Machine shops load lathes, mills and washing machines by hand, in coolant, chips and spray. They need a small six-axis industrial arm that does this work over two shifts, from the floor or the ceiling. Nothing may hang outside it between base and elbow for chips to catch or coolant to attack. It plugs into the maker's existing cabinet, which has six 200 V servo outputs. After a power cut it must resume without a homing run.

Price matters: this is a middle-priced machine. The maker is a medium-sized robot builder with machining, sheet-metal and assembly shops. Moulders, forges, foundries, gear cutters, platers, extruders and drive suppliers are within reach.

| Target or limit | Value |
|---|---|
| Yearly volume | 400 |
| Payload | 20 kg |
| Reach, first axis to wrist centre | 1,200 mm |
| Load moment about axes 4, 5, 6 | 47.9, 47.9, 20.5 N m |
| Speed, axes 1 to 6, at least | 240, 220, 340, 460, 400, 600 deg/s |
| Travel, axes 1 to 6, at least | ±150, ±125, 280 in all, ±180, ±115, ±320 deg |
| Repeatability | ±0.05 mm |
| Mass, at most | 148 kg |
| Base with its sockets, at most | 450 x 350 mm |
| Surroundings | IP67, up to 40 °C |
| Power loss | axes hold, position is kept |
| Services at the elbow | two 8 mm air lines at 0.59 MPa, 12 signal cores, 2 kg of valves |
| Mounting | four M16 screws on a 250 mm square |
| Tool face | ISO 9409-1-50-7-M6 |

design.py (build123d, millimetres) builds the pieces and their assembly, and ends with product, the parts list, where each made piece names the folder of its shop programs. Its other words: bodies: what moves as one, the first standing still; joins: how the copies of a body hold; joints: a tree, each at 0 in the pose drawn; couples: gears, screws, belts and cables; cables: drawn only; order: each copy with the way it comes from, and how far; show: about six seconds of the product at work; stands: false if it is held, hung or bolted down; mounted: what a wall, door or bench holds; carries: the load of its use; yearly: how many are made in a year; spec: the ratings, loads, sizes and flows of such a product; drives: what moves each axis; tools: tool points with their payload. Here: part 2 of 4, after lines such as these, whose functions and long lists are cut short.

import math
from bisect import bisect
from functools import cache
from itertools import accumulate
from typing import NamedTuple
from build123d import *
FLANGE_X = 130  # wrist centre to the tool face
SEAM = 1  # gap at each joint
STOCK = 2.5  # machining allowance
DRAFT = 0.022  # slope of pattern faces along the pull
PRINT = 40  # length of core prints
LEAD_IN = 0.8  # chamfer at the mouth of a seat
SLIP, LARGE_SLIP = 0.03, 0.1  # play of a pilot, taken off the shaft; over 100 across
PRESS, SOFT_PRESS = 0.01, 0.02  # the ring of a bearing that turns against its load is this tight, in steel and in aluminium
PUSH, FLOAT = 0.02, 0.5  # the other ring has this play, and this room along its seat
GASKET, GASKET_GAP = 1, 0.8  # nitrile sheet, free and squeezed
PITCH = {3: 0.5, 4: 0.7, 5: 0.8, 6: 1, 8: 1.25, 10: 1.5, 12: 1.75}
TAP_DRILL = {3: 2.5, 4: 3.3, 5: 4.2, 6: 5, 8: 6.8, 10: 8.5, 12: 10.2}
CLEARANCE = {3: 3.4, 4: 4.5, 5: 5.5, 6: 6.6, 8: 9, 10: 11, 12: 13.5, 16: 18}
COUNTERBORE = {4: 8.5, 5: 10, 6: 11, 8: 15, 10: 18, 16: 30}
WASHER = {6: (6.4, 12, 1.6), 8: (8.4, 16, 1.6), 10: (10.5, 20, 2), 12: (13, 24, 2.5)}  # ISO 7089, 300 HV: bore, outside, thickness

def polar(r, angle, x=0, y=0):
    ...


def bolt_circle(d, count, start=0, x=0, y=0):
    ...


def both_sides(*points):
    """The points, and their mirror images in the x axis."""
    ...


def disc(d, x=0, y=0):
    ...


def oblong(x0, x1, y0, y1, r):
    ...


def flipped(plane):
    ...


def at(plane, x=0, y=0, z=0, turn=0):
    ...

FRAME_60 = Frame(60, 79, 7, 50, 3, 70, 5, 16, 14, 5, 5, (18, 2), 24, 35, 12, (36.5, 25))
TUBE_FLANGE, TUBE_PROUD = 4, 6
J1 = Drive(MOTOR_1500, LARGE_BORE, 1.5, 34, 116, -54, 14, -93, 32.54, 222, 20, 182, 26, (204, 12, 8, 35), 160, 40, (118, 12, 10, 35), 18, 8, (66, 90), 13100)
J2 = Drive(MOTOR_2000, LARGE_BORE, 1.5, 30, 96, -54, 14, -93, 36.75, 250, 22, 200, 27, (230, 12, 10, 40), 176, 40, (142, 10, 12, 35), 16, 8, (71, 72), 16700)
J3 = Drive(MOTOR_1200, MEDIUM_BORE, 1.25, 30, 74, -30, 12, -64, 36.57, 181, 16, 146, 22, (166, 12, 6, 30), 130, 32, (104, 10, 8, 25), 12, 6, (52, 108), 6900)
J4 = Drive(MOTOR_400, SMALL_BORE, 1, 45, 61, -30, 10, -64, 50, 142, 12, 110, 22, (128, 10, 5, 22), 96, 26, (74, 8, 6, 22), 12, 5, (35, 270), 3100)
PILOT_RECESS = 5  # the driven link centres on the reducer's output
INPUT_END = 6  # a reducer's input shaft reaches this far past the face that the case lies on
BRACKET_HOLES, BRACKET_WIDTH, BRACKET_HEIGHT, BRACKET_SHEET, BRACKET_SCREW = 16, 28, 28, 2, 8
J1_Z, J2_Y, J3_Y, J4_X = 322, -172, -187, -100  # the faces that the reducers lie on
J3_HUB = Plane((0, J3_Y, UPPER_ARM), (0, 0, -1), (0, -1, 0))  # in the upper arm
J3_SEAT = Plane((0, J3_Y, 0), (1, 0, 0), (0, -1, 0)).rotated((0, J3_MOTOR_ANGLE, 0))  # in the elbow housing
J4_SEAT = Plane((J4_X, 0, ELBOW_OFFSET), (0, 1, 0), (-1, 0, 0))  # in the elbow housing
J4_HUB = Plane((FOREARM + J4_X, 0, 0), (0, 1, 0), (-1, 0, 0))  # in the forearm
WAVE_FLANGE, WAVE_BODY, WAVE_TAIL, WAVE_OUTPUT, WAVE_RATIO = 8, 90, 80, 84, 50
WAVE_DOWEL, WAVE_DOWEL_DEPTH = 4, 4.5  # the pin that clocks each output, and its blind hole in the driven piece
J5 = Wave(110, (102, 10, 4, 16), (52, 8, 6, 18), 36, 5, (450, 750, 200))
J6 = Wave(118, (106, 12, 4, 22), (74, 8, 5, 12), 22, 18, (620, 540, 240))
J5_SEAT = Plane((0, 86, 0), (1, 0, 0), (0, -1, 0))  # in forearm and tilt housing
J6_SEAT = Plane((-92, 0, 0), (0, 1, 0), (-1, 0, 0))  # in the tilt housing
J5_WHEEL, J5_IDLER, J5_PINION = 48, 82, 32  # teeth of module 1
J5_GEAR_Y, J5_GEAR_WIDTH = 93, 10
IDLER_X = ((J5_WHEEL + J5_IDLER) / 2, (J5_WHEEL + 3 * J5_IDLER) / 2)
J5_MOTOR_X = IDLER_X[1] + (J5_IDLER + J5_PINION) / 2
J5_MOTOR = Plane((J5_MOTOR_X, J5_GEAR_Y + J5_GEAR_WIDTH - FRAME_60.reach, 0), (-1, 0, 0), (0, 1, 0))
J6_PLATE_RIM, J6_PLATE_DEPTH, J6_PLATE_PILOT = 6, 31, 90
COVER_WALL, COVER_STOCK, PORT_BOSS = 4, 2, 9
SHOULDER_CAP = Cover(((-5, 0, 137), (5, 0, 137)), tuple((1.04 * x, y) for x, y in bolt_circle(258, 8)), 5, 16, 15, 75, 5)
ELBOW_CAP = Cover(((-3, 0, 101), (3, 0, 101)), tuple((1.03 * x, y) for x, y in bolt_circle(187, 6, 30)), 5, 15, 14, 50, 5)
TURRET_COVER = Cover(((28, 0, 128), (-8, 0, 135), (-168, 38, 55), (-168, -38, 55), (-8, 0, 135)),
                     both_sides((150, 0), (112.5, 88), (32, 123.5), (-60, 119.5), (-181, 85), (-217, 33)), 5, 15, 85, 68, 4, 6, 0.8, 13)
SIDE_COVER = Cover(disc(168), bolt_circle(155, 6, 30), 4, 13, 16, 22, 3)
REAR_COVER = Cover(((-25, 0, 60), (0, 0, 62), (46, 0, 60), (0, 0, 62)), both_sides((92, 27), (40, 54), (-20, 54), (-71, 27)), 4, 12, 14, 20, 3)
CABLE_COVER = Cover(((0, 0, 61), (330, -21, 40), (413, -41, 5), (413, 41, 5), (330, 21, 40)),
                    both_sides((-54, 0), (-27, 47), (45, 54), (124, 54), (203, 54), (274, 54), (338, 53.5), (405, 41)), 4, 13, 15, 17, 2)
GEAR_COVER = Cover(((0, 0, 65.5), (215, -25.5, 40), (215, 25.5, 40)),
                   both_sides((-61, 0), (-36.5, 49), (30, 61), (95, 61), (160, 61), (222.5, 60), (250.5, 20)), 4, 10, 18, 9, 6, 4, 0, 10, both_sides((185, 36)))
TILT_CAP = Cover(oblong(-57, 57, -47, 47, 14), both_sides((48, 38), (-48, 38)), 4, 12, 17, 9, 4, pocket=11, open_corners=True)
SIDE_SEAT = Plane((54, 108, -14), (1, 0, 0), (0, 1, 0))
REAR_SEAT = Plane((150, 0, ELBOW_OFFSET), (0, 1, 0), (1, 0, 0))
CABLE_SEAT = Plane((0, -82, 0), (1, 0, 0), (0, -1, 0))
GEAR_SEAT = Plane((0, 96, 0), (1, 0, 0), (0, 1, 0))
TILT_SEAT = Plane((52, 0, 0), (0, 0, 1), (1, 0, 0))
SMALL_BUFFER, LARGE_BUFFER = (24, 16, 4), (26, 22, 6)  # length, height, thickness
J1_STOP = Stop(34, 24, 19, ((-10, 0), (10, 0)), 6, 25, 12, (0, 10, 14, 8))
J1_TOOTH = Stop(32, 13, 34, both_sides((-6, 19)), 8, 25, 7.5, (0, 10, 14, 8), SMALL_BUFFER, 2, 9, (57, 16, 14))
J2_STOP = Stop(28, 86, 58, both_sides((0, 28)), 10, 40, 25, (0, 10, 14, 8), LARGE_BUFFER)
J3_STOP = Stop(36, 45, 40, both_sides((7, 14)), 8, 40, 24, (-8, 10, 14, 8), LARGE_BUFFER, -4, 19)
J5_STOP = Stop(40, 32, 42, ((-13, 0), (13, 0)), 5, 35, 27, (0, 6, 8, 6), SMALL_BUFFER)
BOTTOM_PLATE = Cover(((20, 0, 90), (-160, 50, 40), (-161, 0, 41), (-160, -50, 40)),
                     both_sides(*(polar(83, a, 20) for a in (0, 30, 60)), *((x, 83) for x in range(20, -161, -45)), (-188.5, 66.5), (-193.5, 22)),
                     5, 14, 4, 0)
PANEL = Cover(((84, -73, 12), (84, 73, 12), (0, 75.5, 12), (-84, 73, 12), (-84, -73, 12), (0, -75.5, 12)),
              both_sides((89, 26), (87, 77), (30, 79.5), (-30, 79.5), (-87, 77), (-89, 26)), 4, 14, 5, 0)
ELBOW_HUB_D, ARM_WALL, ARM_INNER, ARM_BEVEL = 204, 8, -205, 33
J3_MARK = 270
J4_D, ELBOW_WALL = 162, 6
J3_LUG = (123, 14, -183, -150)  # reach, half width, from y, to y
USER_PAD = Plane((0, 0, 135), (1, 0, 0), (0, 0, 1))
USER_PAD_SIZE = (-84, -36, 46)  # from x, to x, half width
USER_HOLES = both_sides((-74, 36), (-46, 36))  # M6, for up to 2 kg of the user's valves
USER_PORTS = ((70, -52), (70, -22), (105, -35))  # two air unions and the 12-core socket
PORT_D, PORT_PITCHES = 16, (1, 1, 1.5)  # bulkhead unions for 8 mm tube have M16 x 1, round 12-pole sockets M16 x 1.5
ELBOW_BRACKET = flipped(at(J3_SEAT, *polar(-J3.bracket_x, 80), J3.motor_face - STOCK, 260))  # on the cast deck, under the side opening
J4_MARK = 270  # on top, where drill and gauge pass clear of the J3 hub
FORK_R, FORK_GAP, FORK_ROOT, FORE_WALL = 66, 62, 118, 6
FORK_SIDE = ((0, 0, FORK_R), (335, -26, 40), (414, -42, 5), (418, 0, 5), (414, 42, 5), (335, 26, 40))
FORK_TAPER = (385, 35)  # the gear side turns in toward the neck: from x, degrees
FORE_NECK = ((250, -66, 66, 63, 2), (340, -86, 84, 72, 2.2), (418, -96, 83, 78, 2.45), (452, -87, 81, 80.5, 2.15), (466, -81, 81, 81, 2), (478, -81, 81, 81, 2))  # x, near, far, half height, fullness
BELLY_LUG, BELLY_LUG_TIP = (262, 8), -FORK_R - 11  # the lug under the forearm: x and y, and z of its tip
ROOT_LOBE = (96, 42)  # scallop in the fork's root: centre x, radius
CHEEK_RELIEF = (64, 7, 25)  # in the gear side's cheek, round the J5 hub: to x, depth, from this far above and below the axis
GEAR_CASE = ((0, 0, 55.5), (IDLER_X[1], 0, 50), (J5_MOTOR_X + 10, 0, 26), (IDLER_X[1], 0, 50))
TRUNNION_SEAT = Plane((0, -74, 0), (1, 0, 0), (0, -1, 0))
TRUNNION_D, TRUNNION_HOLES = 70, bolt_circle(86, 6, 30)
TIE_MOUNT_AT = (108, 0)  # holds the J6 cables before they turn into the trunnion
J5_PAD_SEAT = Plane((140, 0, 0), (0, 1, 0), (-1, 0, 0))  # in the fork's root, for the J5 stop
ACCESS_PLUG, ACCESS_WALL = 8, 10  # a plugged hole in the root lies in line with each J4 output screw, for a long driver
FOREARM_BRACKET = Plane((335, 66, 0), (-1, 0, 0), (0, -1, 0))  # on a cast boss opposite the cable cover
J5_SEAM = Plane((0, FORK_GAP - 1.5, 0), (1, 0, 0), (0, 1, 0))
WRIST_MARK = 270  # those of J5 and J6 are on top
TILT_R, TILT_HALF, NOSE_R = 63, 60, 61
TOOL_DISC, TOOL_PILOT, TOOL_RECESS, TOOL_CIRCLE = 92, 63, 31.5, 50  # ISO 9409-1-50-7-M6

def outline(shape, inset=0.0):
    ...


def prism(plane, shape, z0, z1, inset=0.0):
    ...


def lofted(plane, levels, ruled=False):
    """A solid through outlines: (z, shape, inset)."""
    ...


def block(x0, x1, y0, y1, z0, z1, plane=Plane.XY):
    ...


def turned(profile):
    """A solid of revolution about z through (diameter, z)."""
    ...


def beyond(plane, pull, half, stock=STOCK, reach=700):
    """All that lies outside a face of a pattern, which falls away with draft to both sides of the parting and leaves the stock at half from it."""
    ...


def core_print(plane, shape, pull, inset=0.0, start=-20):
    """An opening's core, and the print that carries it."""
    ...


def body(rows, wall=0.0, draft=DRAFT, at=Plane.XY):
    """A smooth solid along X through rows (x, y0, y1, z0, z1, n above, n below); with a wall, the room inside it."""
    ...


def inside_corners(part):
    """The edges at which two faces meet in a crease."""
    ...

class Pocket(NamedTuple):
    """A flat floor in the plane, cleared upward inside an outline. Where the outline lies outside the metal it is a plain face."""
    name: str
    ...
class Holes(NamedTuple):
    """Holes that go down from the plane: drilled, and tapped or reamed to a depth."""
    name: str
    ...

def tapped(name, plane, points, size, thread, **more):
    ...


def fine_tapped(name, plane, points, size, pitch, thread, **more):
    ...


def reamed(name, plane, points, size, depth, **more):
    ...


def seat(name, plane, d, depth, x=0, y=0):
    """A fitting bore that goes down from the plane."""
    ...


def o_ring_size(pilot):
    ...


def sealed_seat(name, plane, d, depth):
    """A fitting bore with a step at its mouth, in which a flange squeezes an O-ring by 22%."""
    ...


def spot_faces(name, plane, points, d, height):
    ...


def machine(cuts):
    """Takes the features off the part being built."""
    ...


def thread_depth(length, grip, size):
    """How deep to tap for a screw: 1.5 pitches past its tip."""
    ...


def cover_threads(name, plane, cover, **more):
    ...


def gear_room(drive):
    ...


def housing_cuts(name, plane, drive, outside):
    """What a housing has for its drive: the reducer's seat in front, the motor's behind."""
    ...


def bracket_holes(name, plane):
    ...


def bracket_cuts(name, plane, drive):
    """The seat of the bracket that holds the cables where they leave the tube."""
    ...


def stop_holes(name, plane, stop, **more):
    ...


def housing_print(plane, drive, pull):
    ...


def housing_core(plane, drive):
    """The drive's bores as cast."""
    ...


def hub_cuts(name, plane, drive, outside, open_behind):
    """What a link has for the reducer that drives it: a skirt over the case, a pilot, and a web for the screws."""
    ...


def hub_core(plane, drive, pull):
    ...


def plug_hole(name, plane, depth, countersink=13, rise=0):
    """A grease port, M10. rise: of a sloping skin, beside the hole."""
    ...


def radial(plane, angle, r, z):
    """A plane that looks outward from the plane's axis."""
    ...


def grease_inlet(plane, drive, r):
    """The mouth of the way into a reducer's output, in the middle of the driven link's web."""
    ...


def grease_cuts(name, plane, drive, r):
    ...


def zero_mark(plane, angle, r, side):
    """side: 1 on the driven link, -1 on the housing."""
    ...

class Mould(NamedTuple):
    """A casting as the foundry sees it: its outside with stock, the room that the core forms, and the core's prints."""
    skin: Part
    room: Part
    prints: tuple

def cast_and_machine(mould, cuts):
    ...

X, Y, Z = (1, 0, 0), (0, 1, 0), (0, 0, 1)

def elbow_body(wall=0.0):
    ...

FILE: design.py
@cache
def elbow_mould():
    (reach, half, y0, y1), (front, back, wide) = J3_LUG, USER_PAD_SIZE
    lobe = ((0, 0, ELBOW_HUB_D / 2 - 8), (J3.offset + 22, -22, 33), (J3.offset + 22, 22, 33))
    with BuildPart() as skin:
        add(elbow_body())
        add(J3_SEAT * turned([(0, STOCK), (ELBOW_HUB_D - 1, STOCK), (ELBOW_HUB_D + 1, -38), (ELBOW_HUB_D + 6, -190), (0, -190)]))
        fillet(inside_corners(skin.part), 5)
        add(lofted(J3_SEAT, [(-42, lobe, 0), (-120, lobe, -2)], True))
        add(lofted(Plane.XZ, [(-y0, oblong(-reach, -90, -half, half, 3), 0), (-y1 - 8, oblong(-reach - 1, -90, -half - 1, half + 1, 3), 0),
                              (-y1 - 26, oblong(-104, -90, -half - 2, half + 2, 3), 0)], True))
        add(lofted(SIDE_SEAT, [(STOCK, SIDE_COVER.shape, 0), (-75, SIDE_COVER.shape, -2)], True))
        fillet(skin.edges(Select.NEW), 4)
        add(lofted(Plane.XZ, [(y, oblong(front + abs(y) / 30, back - abs(y) / 30, 90, USER_PAD.origin.Z + 4 - abs(y) / 30, 6), 0) for y in (-wide, 0, wide)], True))
        add(lofted(Plane.XZ, [(y, oblong(50 + abs(y) / 30, 126 - abs(y) / 30, 90, USER_PAD.origin.Z + 4.5 - abs(y) / 30, 6), 0) for y in (-10, 0, 68)], True))
        add(prism(REAR_SEAT, REAR_COVER.shape, -45, 7))
        add(beyond(J4_SEAT, Y, J4_D / 2) & block(-200, 0, -120, 120, -200, 200), mode=Mode.SUBTRACT)
        add(beyond(REAR_SEAT, Y, 110, 2), mode=Mode.SUBTRACT)
    j3_mouth = lofted(J3_SEAT, [(0, disc(J3.pilot), STOCK), (PRINT, disc(J3.pilot), STOCK + 2)], True)
    j4_mouth, j4_bores = housing_print(J4_SEAT, J4, Y), housing_core(J4_SEAT, J4)
    side_mouth = lofted(SIDE_SEAT, [(-32, SIDE_COVER.shape, SIDE_COVER.rim - 1), (PRINT, SIDE_COVER.shape, SIDE_COVER.rim + 1)], True)
    with BuildPart() as room:
        add(elbow_body(ELBOW_WALL) & block(J4_X + 24, REAR_SEAT.origin.X - 13, -200, 200, -200, 200))
        add(prism(J3_SEAT, disc(ELBOW_HUB_D), -100, -J3.pilot_depth - 9, ELBOW_WALL + 1))
        add(prism(J4_SEAT, ((0, 0, 44), (J4.offset, 0, 56)), J4.motor_face - STOCK, 0), mode=Mode.SUBTRACT)
        add(prism(J4_SEAT, disc(J4.pilot + 16), -J4.pilot_depth - 9, 0), mode=Mode.SUBTRACT)
        add(prism(J4_DRAIN, disc(23), -60, 5), mode=Mode.SUBTRACT)
        add(prism(J3_SEAT, ((0, 0, gear_room(J3) / 2 + 8), (J3.offset, -42, 56), (J3.offset, 42, 56)), J3.motor_face - STOCK, 0), mode=Mode.SUBTRACT)
        add(prism(SIDE_SEAT, SIDE_COVER.shape, -14, 5, -6), mode=Mode.SUBTRACT)
        add(prism(USER_PAD, oblong(front, back, -wide - 2, wide + 2, 10), -20, 0), mode=Mode.SUBTRACT)
        add(prism(REAR_SEAT, REAR_COVER.shape, J4_X - J4.motor_face + STOCK - REAR_SEAT.origin.X, -10, REAR_COVER.rim))
        add(prism(J3_SEAT, oblong(J3.offset - 49, J3.offset + 49, -49, 49, 27), -270, J3.motor_face - STOCK))
        add([housing_core(J3_SEAT, J3), j4_bores])
    return Mould(skin.part, room.part, (j3_mouth, j4_mouth, side_mouth, core_print(REAR_SEAT, REAR_COVER.shape, Y, REAR_COVER.rim)))


J3_DRAIN = radial(J3_SEAT, 300, ELBOW_HUB_D / 2 + 0.5, -34)
J4_DRAIN = radial(J4_SEAT, 210, 91, -36)


def elbow_cuts():
    return [
        *housing_cuts("J3", J3_SEAT, J3, ELBOW_HUB_D),
        *housing_cuts("J4", J4_SEAT, J4, J4_D - 8),
        *bracket_cuts("J4", J4_SEAT, J4),
        Pocket("side cover face", SIDE_SEAT, disc(2 * SIDE_COVER.shape[0][2] + 6)),
        cover_threads("side cover", SIDE_SEAT, SIDE_COVER),
        Pocket("rear cover face", REAR_SEAT, oblong(-145, 145, -175, 115, 40)),
        cover_threads("rear cover", REAR_SEAT, REAR_COVER),
        Pocket("user pad", USER_PAD, oblong(-90, -30, -52, 52, 12)),
        Pocket("port pad", USER_PAD, oblong(44, 132, -74, 16, 12)),
        tapped("user threads", USER_PAD, USER_HOLES, 6, 11),
        *(fine_tapped("user ports", USER_PAD, (point,), PORT_D, pitch, 24) for point, pitch in zip(USER_PORTS, PORT_PITCHES)),
        plug_hole("J3 drain", J3_DRAIN, 56),
        plug_hole("J4 drain", J4_DRAIN, 59, 0, 6),
        bracket_holes("J3", ELBOW_BRACKET),
        zero_mark(Plane((0, J3_LUG[2] + 2, 0), J3_HUB.x_dir, J3_HUB.z_dir), J3_MARK, J3_LUG[0], -1),
        zero_mark(J4_SEAT, J4_MARK, J4_D / 2, -1),
    ]


def make_elbow_housing():
    with BuildPart() as housing:
        cast_and_machine(elbow_mould(), elbow_cuts())
    return housing.part


# ================================================================ forearm
def forearm_neck(wall=0.0):
    return body([(x, near, far, -high, high, n, n) for x, near, far, high, n in FORE_NECK], wall)


def fork_gap(wall=0.0):
    """The room between the cheeks, which widens with draft to top and bottom."""
    shape, (lobe_x, lobe_r) = oblong(-120, FORK_ROOT, -FORK_GAP, FORK_GAP, 20), ROOT_LOBE
    return [lofted(Plane.XY, [(z, each, -wall - DRAFT * abs(z)) for z in (-90, 0, 90)], True) for each in (shape, disc(2 * lobe_r, lobe_x))]


def cheek_relief(side):
    end, depth, start = CHEEK_RELIEF
    shape = oblong(4, end, FORK_GAP - 20, FORK_GAP + depth, 8)
    return lofted(Plane.XY, [(side * z, shape, -DRAFT * z) for z in (start, 90)], True) - prism(J5_SEAM, disc(2 * TILT_R), -30, 30)


@cache
def forearm_mould():
    taper_x, taper = FORK_TAPER
    far_side = Plane((taper_x, GEAR_SEAT.origin.Y, 0), X, Y).rotated((0, 0, -taper))
    with BuildPart() as skin:
        add(prism(CABLE_SEAT, FORK_SIDE, -190, 10))
        add([beyond(CABLE_SEAT, Z, FORK_R, 2), beyond(GEAR_SEAT, Z, FORK_R, 2), beyond(far_side, Z, FORK_R, 0)], mode=Mode.SUBTRACT)
        add(forearm_neck())
        fillet([edge for edge in inside_corners(skin.part) if edge.center().X > FORE_NECK[0][0] + 60], 6)
        add(lofted(Plane.XY, [(z, ((BELLY_LUG[0], BELLY_LUG[1] - 9, r), (BELLY_LUG[0], BELLY_LUG[1] + 9, r)), 0)
                              for z, r in ((BELLY_LUG_TIP, 7), (-FORK_R + 2, 11))], True))
        fillet(skin.edges(Select.NEW), 3)
        add(beyond(flipped(J4_HUB.offset(SEAM)), Z, J4_D / 2), mode=Mode.SUBTRACT)
        for gap in fork_gap():
            add(gap, mode=Mode.SUBTRACT)
        add([cheek_relief(side) for side in (1, -1)], mode=Mode.SUBTRACT)
    mouth, bore = hub_core(J4_HUB, J4, Z)
    web = J4_HUB.origin.X - J4.output_face - J4.web - STOCK
    with BuildPart() as room:
        add(prism(CABLE_SEAT, FORK_SIDE, CABLE_SEAT.origin.Y - GEAR_SEAT.origin.Y + FORE_WALL, -13, FORE_WALL))
        add(beyond(far_side, Z, FORK_R, -FORE_WALL), mode=Mode.SUBTRACT)
        add(forearm_neck(FORE_WALL) & block(300, web, CABLE_SEAT.origin.Y + 13, 200, -200, 200))
        add(block(-100, FORK_ROOT + 9, -200, 200, -200, 200), mode=Mode.SUBTRACT)
        add(fork_gap(FORE_WALL)[1], mode=Mode.SUBTRACT)
        add(prism(J5_PAD_SEAT, disc(J4.output_bolts[0] + 18), -ACCESS_WALL, 20), mode=Mode.SUBTRACT)
        add(prism(J5_PAD_SEAT, oblong(-20, 20, -9, 9, 6), -17, 0), mode=Mode.SUBTRACT)
        add(prism(FOREARM_BRACKET, oblong(-8, 11, -15, 15, 4), -28, 0), mode=Mode.SUBTRACT)
        add(block(0, 258, J5_MOTOR.origin.Y - STOCK, 200, -200, 200), mode=Mode.SUBTRACT)
        add(prism(TEST_PORT, disc(24), -24, 5), mode=Mode.SUBTRACT)
        add(bore)
    window = core_print(CABLE_SEAT, CABLE_COVER.shape, Z, CABLE_COVER.rim, -6)
    throat = prism(CABLE_SEAT, CABLE_COVER.shape, -20, -5, CABLE_COVER.rim) & block(FORK_ROOT + 9, 500, -200, 200, -200, 200)
    gear_case = core_print(GEAR_SEAT, GEAR_CASE, Z, STOCK, J5_SEAT.origin.Y - GEAR_SEAT.origin.Y + STOCK)
    far_bore = prism(J5_SEAT, disc(WAVE_BODY), -4, 26, STOCK) - fork_gap()[0]
    return Mould(skin.part, room.part + throat, (mouth, window, gear_case + far_bore))


TEST_PORT = Plane(radial(J4_HUB, 147, 90, J4.output_face + 5.5).location * Rot(Y=-19))  # for the leak test of the sealed wrist
J4_INLET_R = J4_D / 2 - 2
J4_FILL = grease_inlet(J4_HUB, J4, J4_INLET_R)


def forearm_cuts():
    floor, motor = flipped(J5_SEAT), flipped(J5_MOTOR)
    half = FRAME_60.square / 2 + 2
    flange_seat, idlers = floor.offset(-WAVE_FLANGE), tuple((x, 0) for x in IDLER_X)
    return [
        *hub_cuts("J4", J4_HUB, J4, J4_D, False),
        Pocket("cable cover face", CABLE_SEAT, oblong(-100, 419, -100, 100, 25), 16),
        cover_threads("cable cover", CABLE_SEAT, CABLE_COVER),
        Pocket("trunnion face", TRUNNION_SEAT, disc(95.5), 4),
        *sealed_seat("trunnion bore", TRUNNION_SEAT, TRUNNION_D + 2, 14),
        *spot_faces("tie mount face", TRUNNION_SEAT, (TIE_MOUNT_AT,), 28, 4),
        tapped("trunnion and tie mount screws", TRUNNION_SEAT, (*TRUNNION_HOLES, TIE_MOUNT_AT), 4, 6.5),
        Pocket("J5 motor face", motor, oblong(-half, half, -half, half, 10), 4),
        seat("J5 motor pilot", motor, FRAME_60.pilot, FRAME_60.pilot_depth + 0.5),
        tapped("J5 motor screws", motor, bolt_circle(FRAME_60.bolt_circle, 4, 45), 5, thread_depth(FRAME_60.bolt_length, FRAME_60.flange, 5)),
        Pocket("gear cover face", GEAR_SEAT, oblong(-100, 415, -100, 100, 25)),
        Pocket("gear case", floor, GEAR_CASE, 12),
        Pocket("J5 reducer flange", flange_seat, disc(J5.case + 0.6), WAVE_FLANGE + 1),
        seat("J5 reducer pilot", flange_seat, WAVE_BODY, 18),
        Pocket("J5 pinion way", floor.offset(-17), disc(J5_PINION + 6, J5_MOTOR_X), 18),
        tapped("J5 case screws", flange_seat, J5.case_holes, 4, 10),
        *(seat("idler post seat", floor, 12, 4, x) for x in IDLER_X),
        tapped("idler screws", floor.offset(-4), idlers, 6, 11),
        cover_threads("gear cover", GEAR_SEAT, GEAR_COVER),
        Pocket("J5 stop seat", J5_PAD_SEAT, oblong(-23, 23, -22, 22, 6), 10),
        *stop_holes("J5 stop", J5_PAD_SEAT, J5_STOP),
        *spot_faces("access counterbores", J5_PAD_SEAT, J4.output_holes, ACCESS_PLUG + 2, 24),
        Holes("access holes", J5_PAD_SEAT, J4.output_holes, TAP_DRILL[ACCESS_PLUG], ACCESS_WALL + 6, tap=ACCESS_PLUG, finished=ACCESS_WALL + 3),
        *grease_cuts("J4", J4_HUB, J4, J4_INLET_R),
        bracket_holes("J4", FOREARM_BRACKET),
        zero_mark(J4_HUB, J4_MARK, J4_D / 2, 1),
        zero_mark(J5_SEAM, WRIST_MARK, FORK_R, 1),
        plug_hole("test port", TEST_PORT, 28, 22.4),
    ]


def make_forearm():
    with BuildPart() as forearm:
        cast_and_machine(forearm_mould(), forearm_cuts())
    return forearm.part


# ================================================================ tilt housing
TILT_FRONT = J6_SEAT.offset(-J6_PLATE_RIM)
TILT_NEAR = Plane((0, -TILT_HALF, 0), X, (0, -1, 0))
TILT_FAR = Plane((0, TILT_HALF, 0), X, Y)
TILT_WEB, TILT_SEAL, TILT_BEARING = 8, 7, ("6814", TRUNNION_D, 90, 10)


@cache
def tilt_mould():
    tail = ((44, -34, 14), (44, 34, 14), (0, 35.5, 14), (-44, 34, 14), (-44, -34, 14), (0, -35.5, 14))
    with BuildPart() as skin:
        add(prism(TILT_NEAR, disc(2 * TILT_R), -2 * TILT_HALF - 20, 20))
        add(TILT_FRONT * turned([(0, 8), (2 * NOSE_R, 8), (2 * NOSE_R, -10), (2 * NOSE_R - 16, -75), (0, -75)]))
        fillet(skin.edges(Select.NEW), 10)
        add(lofted(TILT_SEAT, [(-50, tail, -3.5), (8, tail, 0)], True))
        for face in (TILT_NEAR, TILT_FAR, TILT_FRONT, TILT_SEAT):
            add(beyond(face, Z, TILT_R, 2), mode=Mode.SUBTRACT)
    with BuildPart() as room:
        add(prism(TILT_NEAR, disc(85), -TILT_HALF - 39.5, -10, STOCK))
        add(prism(TILT_FRONT, disc(J6_PLATE_PILOT), -60, -5, STOCK))
        add(prism(TILT_SEAT, oblong(-38, 38, -39.5, 39.5, 12), -90, -12))
    prints = (core_print(TILT_FRONT, disc(J6_PLATE_PILOT), Z, STOCK), core_print(TILT_NEAR, disc(85), Z, STOCK),
              core_print(TILT_SEAT, ((24, -22, 12), (24, 22, 12), (0, 23, 12), (-24, 22, 12), (-24, -22, 12), (0, -23, 12)), Z))
    return Mould(skin.part, room.part, prints)


def tilt_cuts():
    output = flipped(J5_SEAT.offset(J5.output_face))
    recess = TILT_HALF - output.origin.Y
    return [
        Pocket("front face", TILT_FRONT, disc(2 * NOSE_R + 10)),
        *sealed_seat("motor plate pilot", TILT_FRONT, J6_PLATE_PILOT, 8),
        Pocket("room for the motor plate", TILT_FRONT.offset(-46), disc(J6_PLATE_PILOT - 0.6), 40),
        tapped("J6 case screws", TILT_FRONT, J6.case_holes, 4, 10),
        Pocket("far face", TILT_FAR, oblong(-110, 90, -90, 90, 25)),
        Pocket("relief for the J5 reducer", output.offset(PILOT_RECESS), disc(WAVE_BODY + 3), recess),
        seat("J5 output pilot", output.offset(PILOT_RECESS), WAVE_OUTPUT, PILOT_RECESS),
        Holes("J5 output screws", output, J5.output_holes, CLEARANCE[6], TILT_WEB + 3),
        reamed("J5 dowel", output, (J5.dowel_hole,), WAVE_DOWEL, WAVE_DOWEL_DEPTH),
        Pocket("near face", TILT_NEAR, oblong(-110, 90, -90, 90, 25)),
        seat("bearing and seal seat", TILT_NEAR, TILT_BEARING[2] - SOFT_PRESS, TILT_SEAL + TILT_BEARING[3] + 1),
        Pocket("way for the screws", TILT_NEAR.offset(-30), disc(85), 13),
        Pocket("screw face", flipped(output.offset(-TILT_WEB)), disc(68), 4),
        Pocket("cap face", TILT_SEAT, oblong(-75, 75, -75, 75, 25), 14),
        cover_threads("cap", TILT_SEAT, TILT_CAP),
        zero_mark(J5_SEAM, WRIST_MARK, TILT_R, -1),
        zero_mark(TILT_FRONT, WRIST_MARK, NOSE_R, -1),
    ]


def make_tilt_housing():
    with BuildPart() as housing:
        cast_and_machine(tilt_mould(), tilt_cuts())
    return housing.part


# ================================================================ covers and gaskets
def dome(shape, inset, foot, edge, height, shoulder, skew):
    """An upright band with draft, then a rounded edge up to a flat top."""
    band = [(foot, shape, inset + 2 * DRAFT * foot), (edge, shape, inset + 2 * DRAFT * edge)]
    arc, last = [], math.radians(80)
    for k in range(6):
        a = last * k / 5
        back = shoulder * (0.8 * (1 - math.cos(a)) / (1 - math.cos(last)) + 0.2 * a / last)
        arc.append((edge + (height - edge) * math.sin(a) / math.sin(last), tuple((x - skew * back, y, r) for x, y, r in shape), band[1][2] + back))
    return lofted(Plane.XY, band, True) + lofted(Plane.XY, arc)


@cache
def cover_mould(cover):
    skin = dome(cover.shape, 0, -COVER_STOCK, cover.edge, cover.height, cover.shoulder, cover.skew)
    room = dome(cover.shape, cover.rim, -COVER_STOCK, 1, cover.height - COVER_WALL, max(cover.shoulder - cover.rim / 3, 4), cover.skew)
    boss = (cover.pocket or COUNTERBORE[cover.screw]) + 2 * COVER_WALL  # keeps a full wall behind each screw's pocket
    room -= [prism(Plane.XY, disc(boss, x, y), -COVER_STOCK - 1, cover.height) for x, y in cover.holes]
    for x, y in cover.ports:
        room -= lofted(Plane.XY, [(cover.height - PORT_BOSS, disc(14, x, y), 0), (cover.height, disc(17, x, y), 0)], True)
    inset = cover.rim - 2 * DRAFT * COVER_STOCK
    return Mould(skin, room, (lofted(Plane.XY, [(-COVER_STOCK, cover.shape, inset), (-20, cover.shape, inset + 2)], True),))


def screw_pocket(cover, x, y):
    """The room for a screw's head: a counterbore, or a notch that is open to both sides of its corner."""
    r = (cover.pocket or COUNTERBORE[cover.screw]) / 2
    if not cover.open_corners:
        return disc(2 * r, x, y)
    along, across = (sorted((v - math.copysign(r, v), v + math.copysign(2 * cover.rim, v))) for v in (x, y))
    return oblong(*along, *across, r)


def cover_cuts(cover):
    heads, under, box = Plane.XY.offset(cover.clamp), flipped(Plane.XY), outline(cover.shape).bounding_box()
    around = oblong(box.min.X - 8, box.max.X + 8, box.min.Y - 8, box.max.Y + 8, 36) if cover is CABLE_COVER else tuple((x, y, r + 8) for x, y, r in cover.shape)
    return [
        Pocket("joint face", under, around, 4),
        *(Pocket("screw pockets", heads, screw_pocket(cover, x, y), cover.height) for x, y in cover.holes),
        Holes("screw holes", under, tuple((x, -y) for x, y in cover.holes), CLEARANCE[cover.screw], cover.clamp + 0.5),
    ]


def cast_cover(cover, *more):
    with BuildPart() as part:
        cast_and_machine(cover_mould(cover), [*cover_cuts(cover), *more])
    return part.part


def make_turret_cover():
    return cast_cover(TURRET_COVER)


def make_shoulder_cap():
    return cast_cover(SHOULDER_CAP)


def make_elbow_cap():
    return cast_cover(ELBOW_CAP)


def make_elbow_side_cover():
    return cast_cover(SIDE_COVER)


def make_elbow_rear_cover():
    return cast_cover(REAR_COVER)


def make_cable_cover():
    return cast_cover(CABLE_COVER)


def make_tilt_cap():
    return cast_cover(TILT_CAP)


OIL_PLUG = 6  # fill and drain of the J5 gear case


def oil_port_cuts():
    return [Holes("oil ports", Plane.XY.offset(GEAR_COVER.height), GEAR_COVER.ports, TAP_DRILL[OIL_PLUG], PORT_BOSS + 4, tap=OIL_PLUG, finished=PORT_BOSS + 2)]


def make_gear_cover():
    return cast_cover(GEAR_COVER, *oil_port_cuts())


def gasket(cover):
    with BuildPart() as part:
        with BuildSketch():
            add(outline(cover.shape, 0.3))
            add(outline(cover.shape, cover.rim + 2), mode=Mode.SUBTRACT)
            with Locations(*cover.holes):
                Circle(cover.screw / 2 + 0.25, mode=Mode.SUBTRACT)
        extrude(amount=GASKET)
    return part.part


def make_bottom_gasket():
    return gasket(BOTTOM_PLATE)


def make_panel_gasket():
    return gasket(PANEL)


def make_turret_gasket():
    return gasket(TURRET_COVER)


def make_shoulder_gasket():
    return gasket(SHOULDER_CAP)


def make_elbow_cap_gasket():
    return gasket(ELBOW_CAP)


def make_elbow_side_gasket():
    return gasket(SIDE_COVER)


def make_elbow_rear_gasket():
    return gasket(REAR_COVER)


def make_cable_gasket():
    return gasket(CABLE_COVER)


def make_gear_gasket():
    return gasket(GEAR_COVER)


def make_tilt_gasket():
    return gasket(TILT_CAP)


# ================================================================ sheet metal and the board
def around(centre, dx, dy):
    return tuple((centre[0] + i * dx / 2, centre[1] + j * dy / 2) for i in (-1, 1) for j in (-1, 1))


POWER_AT, POWER_WINDOW = (0, -50), (112, 35)  # rectangular connector, size 24B
POWER_HOLES = around(POWER_AT, 130, 32)
SIGNAL_AT, SIGNAL_D = (57, 52), 30  # round flange socket, shell size 20
SIGNAL_HOLES = around(SIGNAL_AT, 29.4, 29.4)
PANEL_PORTS = ((36, -12), (66, -12), (57, 17))  # two air unions and the 12-core socket
VALVE_AT, VALVE_D, VALVE_PITCH, VALVE_BORE = (-55, -13), 20, 1.5, 14  # lets the air of a burst tube out of the sealed arm
BATTERY_AT, BATTERY_BOX = (-24, 37), (112, 70, 20)
BOX_HOLES, BOX_LEAD, BOX_SEAL = both_sides((51, 0), (26, 30), (-26, 30), (-51, 0)), (0, -20.5), 10
BATTERY_HOLES = tuple((BATTERY_AT[0] + x, BATTERY_AT[1] + y) for x, y in BOX_HOLES)
LID_HOLES = both_sides((51, 30), (0, 30), (-51, 30))
BATTERY_LEAD, LEAD_HOLE = (BATTERY_AT[0] + BOX_LEAD[0], BATTERY_AT[1] + BOX_LEAD[1]), 8
BOARD, BOARD_HOLES, SPACER = (92, 48, 1.6), around((0, 0), 84, 40), 10
BOARD_AT = (BATTERY_AT[0], BATTERY_AT[1] + 8)
BOARD_OUTLETS = tuple((x, y) for y in (18, 4) for x in (-22, 0, 22))  # one for each encoder
BOARD_INLET, BOARD_BATTERY = (-16, -16), (20, -16)


def make_bottom_plate():
    with BuildPart() as plate:
        with BuildSketch():
            add(outline(BOTTOM_PLATE.shape))
            with Locations(*BOTTOM_PLATE.holes):
                Circle(CLEARANCE[BOTTOM_PLATE.screw] / 2, mode=Mode.SUBTRACT)
        extrude(amount=BOTTOM_PLATE.height)
    return plate.part


PANEL_THREADS = ((4, POWER_HOLES), (3, SIGNAL_HOLES), (3, tuple((BOARD_AT[0] + x, BOARD_AT[1] + y) for x, y in BOARD_HOLES)))
PANEL_FINE_THREADS = (*((PORT_D, (point,), pitch) for point, pitch in zip(PANEL_PORTS, PORT_PITCHES)), (VALVE_D, (VALVE_AT,), VALVE_PITCH))
PANEL_OPENINGS = ((CLEARANCE[4], PANEL.holes + BATTERY_HOLES), (SIGNAL_D, (SIGNAL_AT,)), (LEAD_HOLE, (BATTERY_LEAD,)))


def make_connector_panel():
    with BuildPart() as panel:
        with BuildSketch():
            add(outline(PANEL.shape))
            with Locations(POWER_AT):
                RectangleRounded(*POWER_WINDOW, 3, mode=Mode.SUBTRACT)
            for d, points, *_ in PANEL_OPENINGS + PANEL_THREADS + PANEL_FINE_THREADS:
                with Locations(*points):
                    Circle(d / 2, mode=Mode.SUBTRACT)
        extrude(amount=PANEL.height)
    return panel.part


LID_SHEET = 4


def make_battery_lid():
    with BuildPart() as lid:
        with BuildSketch():
            RectangleRounded(*BATTERY_BOX[:2], 5)
            with Locations(*LID_HOLES):
                Circle(CLEARANCE[3] / 2, mode=Mode.SUBTRACT)
        extrude(amount=LID_SHEET)
    return lid.part


def make_battery_lid_gasket():
    with BuildPart() as part:
        with BuildSketch():
            RectangleRounded(*BATTERY_BOX[:2], 5)
            RectangleRounded(BATTERY_BOX[0] - 18, BATTERY_BOX[1] - 18, 3, mode=Mode.SUBTRACT)
            with Locations(*LID_HOLES):
                Circle(CLEARANCE[3] / 2, mode=Mode.SUBTRACT)
        extrude(amount=GASKET)
    return part.part


def make_battery_box_gasket():
    with BuildPart() as part:
        with BuildSketch():
            RectangleRounded(*BATTERY_BOX[:2], 5)
            RectangleRounded(BATTERY_BOX[0] - 2 * BOX_SEAL, BATTERY_BOX[1] - 2 * BOX_SEAL, 3, mode=Mode.SUBTRACT)
            with Locations(*BOX_HOLES):
                Circle(CLEARANCE[4] / 2, mode=Mode.SUBTRACT)
        extrude(amount=GASKET)
    return part.part


BRACKET_HEEL, BRACKET_BACK, BRACKET_BEND = -6, 11, 2
BRACKET_SLOT = (3, 7, 7.5, 19)  # for cable ties: width, length, y, z

def make_cable_bracket():
    inside = BRACKET_BACK - BRACKET_SHEET
    with BuildPart() as bracket:
        with BuildSketch(Plane.XZ) as side:
            Polygon((BRACKET_HEEL, 0), (BRACKET_BACK, 0), (BRACKET_BACK, BRACKET_HEIGHT), (inside, BRACKET_HEIGHT), (inside, BRACKET_SHEET),
                    (BRACKET_HEEL, BRACKET_SHEET), align=None)
            fillet(side.vertices().sort_by_distance((BRACKET_BACK, 0))[0], BRACKET_BEND + BRACKET_SHEET)
            fillet(side.vertices().sort_by_distance((inside, BRACKET_SHEET))[0], BRACKET_BEND)
        extrude(amount=BRACKET_WIDTH / 2, both=True)
        with Locations(*both_sides((0, BRACKET_HOLES / 2))):
            Cylinder(CLEARANCE[4] / 2, 3 * BRACKET_SHEET, mode=Mode.SUBTRACT)
        width, length, y, z = BRACKET_SLOT
        with BuildSketch(Plane.YZ):
            with Locations((-y, z), (y, z)):
                SlotOverall(length, width, rotation=90)
        extrude(amount=BRACKET_BACK + 1, mode=Mode.SUBTRACT)
    return bracket.part


def make_encoder_board():
    with BuildPart() as board:
        with BuildSketch():
            RectangleRounded(*BOARD[:2], 2)
            with Locations(*BOARD_HOLES):
                Circle(1.6, mode=Mode.SUBTRACT)
        extrude(amount=BOARD[2])
    return board.part


# ================================================================ stop blocks
def stop_cuts(stop):
    heads, (x, d, _, depth) = Plane.XY.offset(stop.grip), stop.dowel
    steps_beside = [Pocket("flanks", stop.flank(side, stop.foot[1]), oblong(-40, 40, *sorted((0, side * 50)), 12), stop.height) for side in (1, -1) if stop.foot]
    return [*steps_beside, *spot_faces("counterbores", heads, stop.holes, COUNTERBORE[stop.screw], stop.height - stop.grip + 0.5),
            Holes("screw holes", heads, stop.holes, CLEARANCE[stop.screw], stop.grip + 0.5), reamed("dowel", flipped(Plane.XY), ((x, 0),), d, depth + 1)]


def stop_block(stop):
    with BuildPart() as part:
        with BuildSketch():
            add(outline(stop.shape))
        extrude(amount=stop.height)
        machine(stop_cuts(stop))
    return part.part


def rubber_buffer(length, height, thickness):
    with BuildPart() as part:
        with BuildSketch():
            RectangleRounded(length, height, 1.5)
        extrude(amount=thickness)
    return part.part


def make_small_buffer():
    return rubber_buffer(*SMALL_BUFFER)


def make_large_buffer():
    return rubber_buffer(*LARGE_BUFFER)


def make_j1_tooth():
    return stop_block(J1_TOOTH)


def make_j1_stop():
    return stop_block(J1_STOP)


def make_j2_stop():
    return stop_block(J2_STOP)


def make_j3_stop():
    return stop_block(J3_STOP)


def make_j5_stop():
    return stop_block(J5_STOP)


# ================================================================ turned pieces
class Round(NamedTuple):
    """A turned piece: its outside and its bore as (diameter, z), both from the low end up."""
    outside: tuple
    inside: tuple


def steps(*rows, edge=0.5, bore=False):
    """A profile through (diameter, from z, to z), with a chamfer at each end."""
    points = [point for d, z0, z1 in rows for point in ((d, z0), (d, z1))]
    (d0, z0), (d1, z1), way = points[0], points[-1], 2 * edge if bore else -2 * edge
    return (d0 + way, z0), (d0, z0 + edge), *points[1:-1], (d1, z1 - edge), (d1 + way, z1)


def turned_piece(profile, cuts=()):
    with BuildPart() as part:
        with BuildSketch(Plane.XZ):
            Polygon(*[(d / 2, z) for d, z in (*profile.outside, *reversed(profile.inside))], align=None)
        revolve(axis=Axis.Z)
        machine(cuts)
    return part.part


def tube_profile(drive):
    bore, end, top = drive.bore, drive.motor_face - TUBE_PROUD, drive.output_face + TUBE_FLANGE
    return Round(steps((bore.tube - SLIP, end, drive.output_face), (bore.flange, drive.output_face, top), edge=0.8),
                 steps((bore.inside, end, top), edge=0.8, bore=True))


def tube_cuts(drive):
    return [Holes("screw holes", Plane.XY.offset(drive.output_face + TUBE_FLANGE), drive.tube_holes, CLEARANCE[drive.bore.screw], TUBE_FLANGE + 0.5, jig=True)]


def make_large_cable_tube():
    return turned_piece(tube_profile(J1), tube_cuts(J1))


def make_j3_cable_tube():
    return turned_piece(tube_profile(J3), tube_cuts(J3))


def make_j4_cable_tube():
    return turned_piece(tube_profile(J4), tube_cuts(J4))


TRUNNION_FLANGE, TRUNNION_LENGTH = 5, 32
TRUNNION = Round(steps((TRUNNION_D - PUSH, -TRUNNION_LENGTH, -11), (TRUNNION_D + 2 - SLIP, -11, 0), (94, 0, TRUNNION_FLANGE), edge=0.8),
                 steps((60, -TRUNNION_LENGTH, TRUNNION_FLANGE), edge=1.5, bore=True))


def trunnion_cuts():
    return [Holes("screw holes", Plane.XY.offset(TRUNNION_FLANGE), TRUNNION_HOLES, CLEARANCE[4], TRUNNION_FLANGE + 0.5, jig=True)]


def make_j5_trunnion():
    return turned_piece(TRUNNION, trunnion_cuts())


POST_SPIGOT, POST_COLLAR, IDLER_BEARING = 4, 8, ("6002", 15, 32, 9)
IDLER_POST = Round(steps((12 - SLIP, -POST_SPIGOT + 0.3, 0), (19, 0, POST_COLLAR),
                         (IDLER_BEARING[1] - PUSH / 2, POST_COLLAR, POST_COLLAR + IDLER_BEARING[3] - 0.2)),
                   ((CLEARANCE[6], -POST_SPIGOT + 0.3), (CLEARANCE[6], POST_COLLAR + IDLER_BEARING[3] - 0.2)))


def make_idler_post():
    return turned_piece(IDLER_POST)


J6_PLATE_FLOOR = -J6.tail - 1
J6_PLATE = Round(steps((J6_PLATE_PILOT - 2, -J6_PLATE_DEPTH, -13), (J6_PLATE_PILOT - SLIP, -13, -J6_PLATE_RIM), (2 * NOSE_R, -J6_PLATE_RIM, 0), edge=0.8),
                 steps((FRAME_60.pilot, -J6_PLATE_DEPTH, J6_PLATE_FLOOR), (WAVE_TAIL, J6_PLATE_FLOOR, 0), bore=True))


def j6_plate_cuts():
    floor = J6_PLATE_DEPTH + J6_PLATE_FLOOR
    return [Holes("case screws", Plane.XY, J6.case_holes, CLEARANCE[4], J6_PLATE_RIM + 0.5, jig=True),
            Holes("motor screws", flipped(Plane.XY.offset(-J6_PLATE_DEPTH)), bolt_circle(FRAME_60.bolt_circle, 4, 45), TAP_DRILL[5], floor + 4, tap=5,
                  finished=floor + 2, jig=True)]


def make_j6_motor_plate():
    return turned_piece(J6_PLATE, j6_plate_cuts())


TOOL_FACE = FLANGE_X + J6_SEAT.origin.X
TOOL_SHOULDER, TOOL_BACK, TOOL_GRIP = TOOL_FACE - 6, J6.output_face - 4, 4.5
TOOL_FLANGE = Round(steps((TOOL_DISC, TOOL_BACK, TOOL_SHOULDER), (TOOL_PILOT - 0.02, TOOL_SHOULDER, TOOL_FACE), edge=0.8),
                    steps((WAVE_OUTPUT, TOOL_BACK, J6.output_face), (20, J6.output_face, TOOL_FACE - 7), (TOOL_RECESS, TOOL_FACE - 7, TOOL_FACE), bore=True))


def tool_flange_cuts():
    face, heads = Plane.XY.offset(TOOL_FACE), Plane.XY.offset(J6.output_face + TOOL_GRIP)
    dowel, *threads = bolt_circle(TOOL_CIRCLE, 8, 90)
    return [*spot_faces("counterbores", heads, J6.output_holes, 9.5, TOOL_SHOULDER - J6.output_face - TOOL_GRIP + 0.5),
            Holes("output screws", heads, J6.output_holes, CLEARANCE[5], TOOL_GRIP + 0.5),
            tapped("tool screws", face, tuple(threads), 6, 10), reamed("tool dowel", face, (dowel,), 6, 8),
            reamed("output dowel", flipped(Plane.XY.offset(J6.output_face)), (J6.dowel_hole,), WAVE_DOWEL, WAVE_DOWEL_DEPTH),
            zero_mark(Plane.XY.offset(J6.output_face - 1.5), WRIST_MARK, TOOL_DISC / 2, 1)]


def make_tool_flange():
    return turned_piece(TOOL_FLANGE, tool_flange_cuts())


# ================================================================ gears
BACKLASH = 0.06  # of the module, taken off each tooth
KEYWAY = {4: 1.8, 5: 2.3, 6: 2.8}  # DIN 6885: depth in the hub


class Gear(NamedTuple):
    """A spur gear with a tooth and its keyway on +x."""
    module: float
    teeth: int
    low: float
    high: float
    blank: Round
    bore: float
    key: float = 0
    lightening: tuple = ()  # hole, circle, count


def tip(module, teeth):
    return module * (teeth + 2)


def pinion(frame, module, teeth, width):
    low = frame.reach - width
    blank = Round(steps((frame.hub, frame.shoulder, low), (tip(module, teeth), low, frame.reach), edge=0.3),
                  steps((frame.shaft, frame.shoulder, frame.washer_seat), (frame.shaft + 7.5, frame.washer_seat, frame.reach), bore=True))
    return Gear(module, teeth, low, frame.reach, blank, frame.shaft, frame.key)


def centre_gear(drive, lightening=()):
    _, bore, outside, _ = drive.bore.bearing
    low = drive.gear_top - drive.gear_width
    blank = Round(steps(((bore + outside) // 2 + 1, drive.gear_floor, low), (tip(drive.module, drive.gear), low, drive.gear_top), edge=0.3),
                  steps((bore, drive.gear_floor, drive.gear_top), bore=True))
    return Gear(drive.module, drive.gear, low, drive.gear_top, blank, bore, drive.bore.key, lightening)


PINIONS = {name: pinion(drive.motor.frame, drive.module, drive.pinion, drive.gear_width + 2)
           for name, drive in (("J1", J1), ("J2", J2), ("J3", J3), ("J4", J4))}
PINIONS["J5"] = pinion(FRAME_60, 1, J5_PINION, J5_GEAR_WIDTH + 1)
CENTRE_GEARS = {"J1": centre_gear(J1, (25, 122, 10)), "J2": centre_gear(J2, (18, 106, 10)), "J3": centre_gear(J3), "J4": centre_gear(J4)}
WHEEL = Gear(1, J5_WHEEL, 0, J5_GEAR_WIDTH, Round(steps((tip(1, J5_WHEEL), 0, J5_GEAR_WIDTH), edge=0.3), steps((FRAME_60.shaft, 0, J5_GEAR_WIDTH), bore=True)),
             FRAME_60.shaft, FRAME_60.key)
IDLER_LIP = J5_GEAR_WIDTH - IDLER_BEARING[3]
IDLER = Gear(1, J5_IDLER, 0, J5_GEAR_WIDTH, Round(steps((tip(1, J5_IDLER), 0, J5_GEAR_WIDTH), edge=0.3),
                                                  steps((29, 0, IDLER_LIP), (IDLER_BEARING[2] - PRESS, IDLER_LIP, J5_GEAR_WIDTH), edge=0.3, bore=True)),
             IDLER_BEARING[2] - PRESS, 0, (14, 56, 6))


def tooth_gaps(gear):
    """The gaps between involute teeth of 20 degrees, 2.25 modules deep."""
    pitch = gear.module * gear.teeth / 2
    base, root, top = pitch * math.cos(math.radians(20)), pitch - 1.25 * gear.module, pitch + 1.2 * gear.module

    def involute(r):
        angle = math.acos(min(base / r, 1))
        return math.degrees(math.tan(angle) - angle)

    def half_gap(r):
        return 90 / gear.teeth + math.degrees(BACKLASH * gear.module / 2 / pitch) - involute(pitch) + involute(r)

    radii = [root + (top - root) * k / 5 for k in range(6)]
    left, right = ([polar(r, side * half_gap(r)) for r in radii] for side in (1, -1))
    gap = Face(Wire([Edge.make_spline([Vector(p) for p in left]), Edge.make_line(left[-1], right[-1]), Edge.make_spline([Vector(p) for p in right]),
                     Edge.make_line(right[0], left[0])]))
    one = Solid.extrude(Pos(Z=gear.low - 0.2) * gap, (0, 0, gear.high - gear.low + 0.4))
    return [Rot(Z=(k + 0.5) * 360 / gear.teeth) * one for k in range(gear.teeth)]


def gear_cuts(gear):
    if not gear.lightening:
        return []
    d, circle, count = gear.lightening
    return [Holes("lightening holes", Plane.XY.offset(gear.high), bolt_circle(circle, count, 180 / count), d, gear.high - gear.low + 0.5, jig=True)]


def spur_gear(gear):
    with BuildPart() as part:
        add(turned_piece(gear.blank, gear_cuts(gear)))
        if gear.key:
            add(block(0, gear.bore / 2 + KEYWAY[gear.key], -gear.key / 2, gear.key / 2, gear.blank.inside[0][1] - 1, gear.high + 1), mode=Mode.SUBTRACT)
        add(tooth_gaps(gear), mode=Mode.SUBTRACT, clean=False)
    return part.part


def make_j1_pinion():
    return spur_gear(PINIONS["J1"])


def make_j2_pinion():
    return spur_gear(PINIONS["J2"])


def make_j3_pinion():
    return spur_gear(PINIONS["J3"])


def make_j4_pinion():
    return spur_gear(PINIONS["J4"])


def make_j5_pinion():
    return spur_gear(PINIONS["J5"])


def make_j1_centre_gear():
    return spur_gear(CENTRE_GEARS["J1"])


def make_j2_centre_gear():
    return spur_gear(CENTRE_GEARS["J2"])


def make_j3_centre_gear():
    return spur_gear(CENTRE_GEARS["J3"])


def make_j4_centre_gear():
    return spur_gear(CENTRE_GEARS["J4"])


def make_j5_wheel():
    return spur_gear(WHEEL)


def make_j5_idler():
    return spur_gear(IDLER)


# ================================================================ bought parts, to catalogue sizes
CAP_HEAD = {3: (5.5, 2.5), 4: (7, 3), 5: (8.5, 4), 6: (10, 5), 8: (13, 6), 10: (16, 8), 12: (18, 10)}  # across, key
BUTTON_HEAD = {4: (7.6, 2.5), 5: (9.5, 3), 6: (10.5, 4), 8: (14, 5)}
END_SCREW = {5: 12, 6: 16, 8: 20}  # length of the screw in a motor's shaft
CENTRE_HOLE = {5: (5.3, 4), 6: (6.4, 5), 8: (8.4, 6)}  # DIN 332-2 D: the plain mouth of that thread, which lets the screw stretch over more than its diameter
DIAMOND_PLAY, DIAMOND_LAND, DIAMOND_ANGLE = 0.03, 0.2, 30  # a diamond pin's head: its play, each land as a share of the diameter, and the slope of its flats
RUNNING = 0.2  # on the diameter, between the parts of one unit


def bought(profile, *cuts, extra=()):
    """A body of revolution through (diameter, z), with what is added and taken off."""
    with BuildPart() as part:
        add([turned(profile), *extra])
        if cuts:
            add(list(cuts), mode=Mode.SUBTRACT)
    return part.part


def pilot_size(seat_d):
    return seat_d - (LARGE_SLIP if seat_d > 100 else SLIP)


def ring(inside, outside, z0, z1):
    return [(inside, z0), (outside, z0), (outside, z1), (inside, z1)]


def hexagon(flats, z0, z1):
    return Solid.extrude(Face(Wire.make_polygon([(*polar(flats / math.sqrt(3), 60 * k), z0) for k in range(6)])), (0, 0, z1 - z0))


def pins(points, d, z0, z1):
    return [prism(Plane.XY, disc(d, x, y), z0, z1) for x, y in points]


def screw(standard, size, length):
    point = [(0, -length), (size - 1.2 * min(size / 5, 1), -length), (size, -length + 0.6 * min(size / 5, 1))]
    if standard == "ISO4762":
        head, key = CAP_HEAD[size]
        return bought([*point, (size, 0), (head, 0), (head, 0.9 * size), (0.9 * head, size), (0, size)], hexagon(key, 0.45 * size, size))
    if standard == "ISO7380":
        head, key = BUTTON_HEAD[size]
        return bought([*point, (size, 0), (head, 0), (head, 0.08 * size), (0.85 * head, 0.27 * size), (0.5 * head, 0.55 * size), (0, 0.55 * size)],
                      hexagon(key, 0.2 * size, size))
    if standard == "ISO10642":
        return bought([*point, (size, -0.62 * size), (2.24 * size, 0), (0, 0)], hexagon(0.6 * size, -0.44 * size, 0))
    return bought([*point, (size, 0), (0, 0)], hexagon(size / 2, -0.39 * length, 0))


def dowel(d, length):
    return bought([(0, 0), (0.8 * d, 0), (d, 0.1 * d), (d, length - 0.1 * d), (0.8 * d, length), (0, length)])


def diamond_pin(d, shank, head):
    """The shank is round. The head is relieved toward +x and -x, and bears only on two narrow lands."""
    tight, across, land, end = d + PRESS, d - DIAMOND_PLAY, DIAMOND_LAND * d / 2, shank + head
    reliefs = [block(0, d, -d, d, shank, end, at(Plane.XY, i * land, j * across / 2, turn=90 - i * (90 - j * DIAMOND_ANGLE))) for i in (-1, 1) for j in (-1, 1)]
    return bought([(0, 0), (0.8 * d, 0), (tight, 0.1 * d), (tight, shank), (across, shank), (across, end - 0.2 * d), (0.8 * d, end), (0, end)], *reliefs)


def key_shape(size, length, z0=0, x0=0, more=0):
    """A parallel key along z with round ends; its back lies at x0."""
    ends = ((0, z0 + size / 2, size / 2), (0, z0 + length - size / 2, size / 2))
    return prism(Plane.YZ, ends, x0, x0 + size + more)


def key_back(shaft, size):
    return shaft / 2 + KEYWAY[size] - size - 0.2


def o_ring_groove(pilot, z, way):
    bore, cord = o_ring_size(pilot)
    return turned(ring(bore, bore + 2.8 * cord, z, z + way * 0.78 * cord))


def o_ring(bore, cord):
    with BuildPart() as part:
        Torus((bore + cord) / 2, cord / 2)
    return part.part


def lip_seal(shaft, outside, width):
    lip, outside = shaft + (outside - shaft) / 3, outside + 0.2  # the rubber jacket is squeezed in its seat
    return bought([(shaft + 0.6, 0), (outside, 0), (outside, width), (outside - 3, width), (outside - 3, 1.5), (lip, 1.5), (lip, width - 1),
                   (shaft + 1.6, width - 1), (shaft - 0.1, width - 2), (shaft + 1.6, 1.5)])


def bearing_race(bore, outside, width, gap):
    d = bore + 0.32 * (outside - bore) + gap
    return [(d, 0.6), (d, 0.3 * width + gap / 2), (d - 1.6, 0.4 * width + gap / 2), (d - 1.6, 0.6 * width - gap / 2), (d, 0.7 * width - gap / 2),
            (d, width - 0.6)]


def bearing_inner(bore, outside, width):
    race = bearing_race(bore, outside, width, 0)
    return bought([(bore, 0), (race[0][0], 0), *race[1:-1], (race[0][0], width), (bore, width)])


def bearing_outer(bore, outside, width):
    race, land = bearing_race(bore, outside, width, RUNNING / 2), bore + 0.72 * (outside - bore)
    return bought([(outside - 0.6, 0), (outside, 0.3), (outside, width - 0.3), (outside - 0.6, width), (land, width), (land, width - 0.6), *race[::-1],
                   (land, 0.6), (land, 0)])


def threads(points, size, z, depth):
    """Tapped holes of a bought unit, for the product; depth is signed."""
    return [{"male": False, "d": size, "pitch": PITCH[size], "from": [x, y, z], "to": [x, y, z + depth]} for x, y in points]


def thread_holes(listed):
    return [prism(Plane.XY, disc(t["d"], *t["from"][:2]), *sorted((t["from"][2], t["to"][2]))) for t in listed]


# Servo motors: z = 0 is the mounting face, the shaft points to +z, the sockets to -x.
SOCKET_LENGTH = 7


def motor_seal(frame):
    return frame.shaft + 3, frame.shaft + 16, 5


def encoder_d(frame):
    return min(frame.square - 2, 86)


def socket_planes(motor):
    frame = motor.frame
    return [Plane((-half, 0, -behind), Z, (-1, 0, 0)) for half, behind in zip((frame.square / 2, encoder_d(frame) / 2), motor.sockets)]


def socket_size(motor, which):
    return motor.frame.socket if which == 0 else FRAME_60.socket


def socket_shape(d, z0, z1):
    """A round spigot with a flat that keys the plug."""
    return prism(Plane.XY, disc(d), z0, z1) - block(d / 2 - 1, d, -d, d, z0 - 1, z1 + 1)


def motor_body(frame, z0, z1):
    """The square body, with a flute at each corner for screw and driver."""
    half, flute = frame.square / 2, frame.bolt_circle / math.sqrt(8) - CAP_HEAD[frame.bolt][0] / 2 - 1.5
    return block(-half, half, -flute, flute, z0, z1) + block(-flute, flute, -half, half, z0, z1)


def rotor_profile(motor, gap):
    frame, core = motor.frame, motor.frame.square / 2 + gap
    neck, end = frame.shaft + 3 + gap, -motor.stator - motor.brake - motor.encoder / 2 - gap / 2
    disc_z, g = -motor.stator - motor.brake / 2, gap / 2
    return [(0, end), (10 + gap, end), (10 + gap, disc_z - 2 - g), (core, disc_z - 2 - g), (core, disc_z + 2 + g), (neck, disc_z + 2 + g),
            (neck, -motor.stator + 10 - g), (core, -motor.stator + 10 - g), (core, -frame.flange - 6 + g), (neck, -frame.flange - 6 + g),
            (neck, frame.shoulder)]


def rotor_room(motor):
    return turned([*rotor_profile(motor, RUNNING), (0, motor.frame.shoulder)])


def motor_stator(motor):
    frame, half = motor.frame, motor.frame.square / 2
    _, seal_d, seal_width = motor_seal(frame)
    flange = block(-half, half, -half, half, -frame.flange, 0) & prism(Plane.XY, disc(frame.corners), -frame.flange, 0)
    return bought([(0, -1), (pilot_size(frame.pilot), -1), (pilot_size(frame.pilot), frame.pilot_depth - 0.5), (frame.pilot - 1, frame.pilot_depth),
                   (0, frame.pilot_depth)],
                  rotor_room(motor), o_ring_groove(frame.pilot, 0, -1), *pins([(0, 0)], seal_d, frame.pilot_depth - seal_width, frame.pilot_depth),
                  *pins(bolt_circle(frame.bolt_circle, 4, 45), CLEARANCE[frame.bolt], -frame.flange, 0),
                  extra=[flange, motor_body(frame, -motor.stator, -frame.flange), socket_planes(motor)[0] * socket_shape(frame.socket, -2, SOCKET_LENGTH)])


def motor_brake(motor):
    z0 = -motor.stator - motor.brake
    return bought(ring(0, encoder_d(motor.frame), z0, -motor.stator), rotor_room(motor), extra=[motor_body(motor.frame, z0 + 2, -motor.stator)])


def motor_encoder(motor):
    d, z1 = encoder_d(motor.frame), -motor.stator - motor.brake
    z0 = z1 - motor.encoder
    return bought([(0, z0), (d - 5, z0), (d, z0 + 2.5), (d, z1), (0, z1)], rotor_room(motor),
                  extra=[socket_planes(motor)[1] * socket_shape(socket_size(motor, 1), -3, SOCKET_LENGTH)])


def shaft_key(frame):
    """Size, length and start of the key on a motor's shaft."""
    return frame.key, 20, frame.shoulder + 1.5


def centre_thread(size, end, way):
    """The thread in a shaft's end, which begins behind the plain mouth. way: from the end into the shaft, along z."""
    return threads([(0, 0)], size, end + way * CENTRE_HOLE[size][1], way * (END_SCREW[size] - CENTRE_HOLE[size][1] + 2))


def centre_hole(size, end, way):
    d, depth = CENTRE_HOLE[size]
    return [*pins([(0, 0)], d, *sorted((end, end + way * depth))), *thread_holes(centre_thread(size, end, way))]


def rotor_threads(frame):
    return centre_thread(frame.end_screw, frame.washer_seat - 0.5, -1)


def motor_rotor(motor):
    frame, end = motor.frame, motor.frame.washer_seat - 0.5
    d = frame.shaft - 0.01
    return bought([*rotor_profile(motor, 0), (d, frame.shoulder), (d, end - 0.5), (d - 1, end), (0, end)],
                  key_shape(*shaft_key(frame), key_back(frame.shaft, frame.key)), *centre_hole(frame.end_screw, end, -1))


def plug_length(d):
    return 30 if d > 20 else 18


def motor_plug(d):
    length = plug_length(d)
    return bought([(0, 1), (d + 3, 1), (d + 3, length - 6), (d - 2, length), (0, length)], socket_shape(d, 0, SOCKET_LENGTH))


def main_bearing(drive, gap):
    """Where case and output run on each other."""
    d, g = pilot_size(drive.output) + gap, gap / 2
    return [(d, -drive.pilot_depth + 1), (d, -8 - g), (d + 5, -8 - g), (d + 5, 8 + g), (d, 8 + g)]


def input_bearing(drive, gap):
    """Where output and input run on each other. The shaft comes loose with its reducer and slides in; the bearing in the housing keeps it there."""
    d, mouth = drive.bore.bearing[1] + 8 + gap, -drive.pilot_depth + 1
    if gap:
        return [(d + 2 * LEAD_IN, mouth), (d, mouth + LEAD_IN), (d, INPUT_END + gap / 2)]
    return [(d, mouth), (d, INPUT_END - LEAD_IN), (d - 2 * LEAD_IN, INPUT_END)]


def reducer_case(drive):
    pilot, top, race = pilot_size(drive.pilot), drive.output_face - PILOT_RECESS - 1, main_bearing(drive, RUNNING)
    return bought([(race[0][0], -drive.pilot_depth), (pilot - 2, -drive.pilot_depth), (pilot, -drive.pilot_depth + 1), (pilot, 0), (drive.case, 0),
                   (drive.case, drive.case_flange),
                   (pilot, drive.case_flange), (pilot, top), (race[0][0], top), *race[:0:-1]],
                  o_ring_groove(drive.pilot, 0, 1), *pins(drive.case_holes, CLEARANCE[drive.case_bolts[2]], 0, drive.case_flange))


def output_threads(drive):
    _, _, size, length = drive.output_bolts
    return threads(drive.output_holes, size, drive.output_face,
                   -thread_depth(length, drive.web + WASHER[size][2], size)) + threads(drive.tube_holes, drive.bore.screw, drive.output_face, -9)
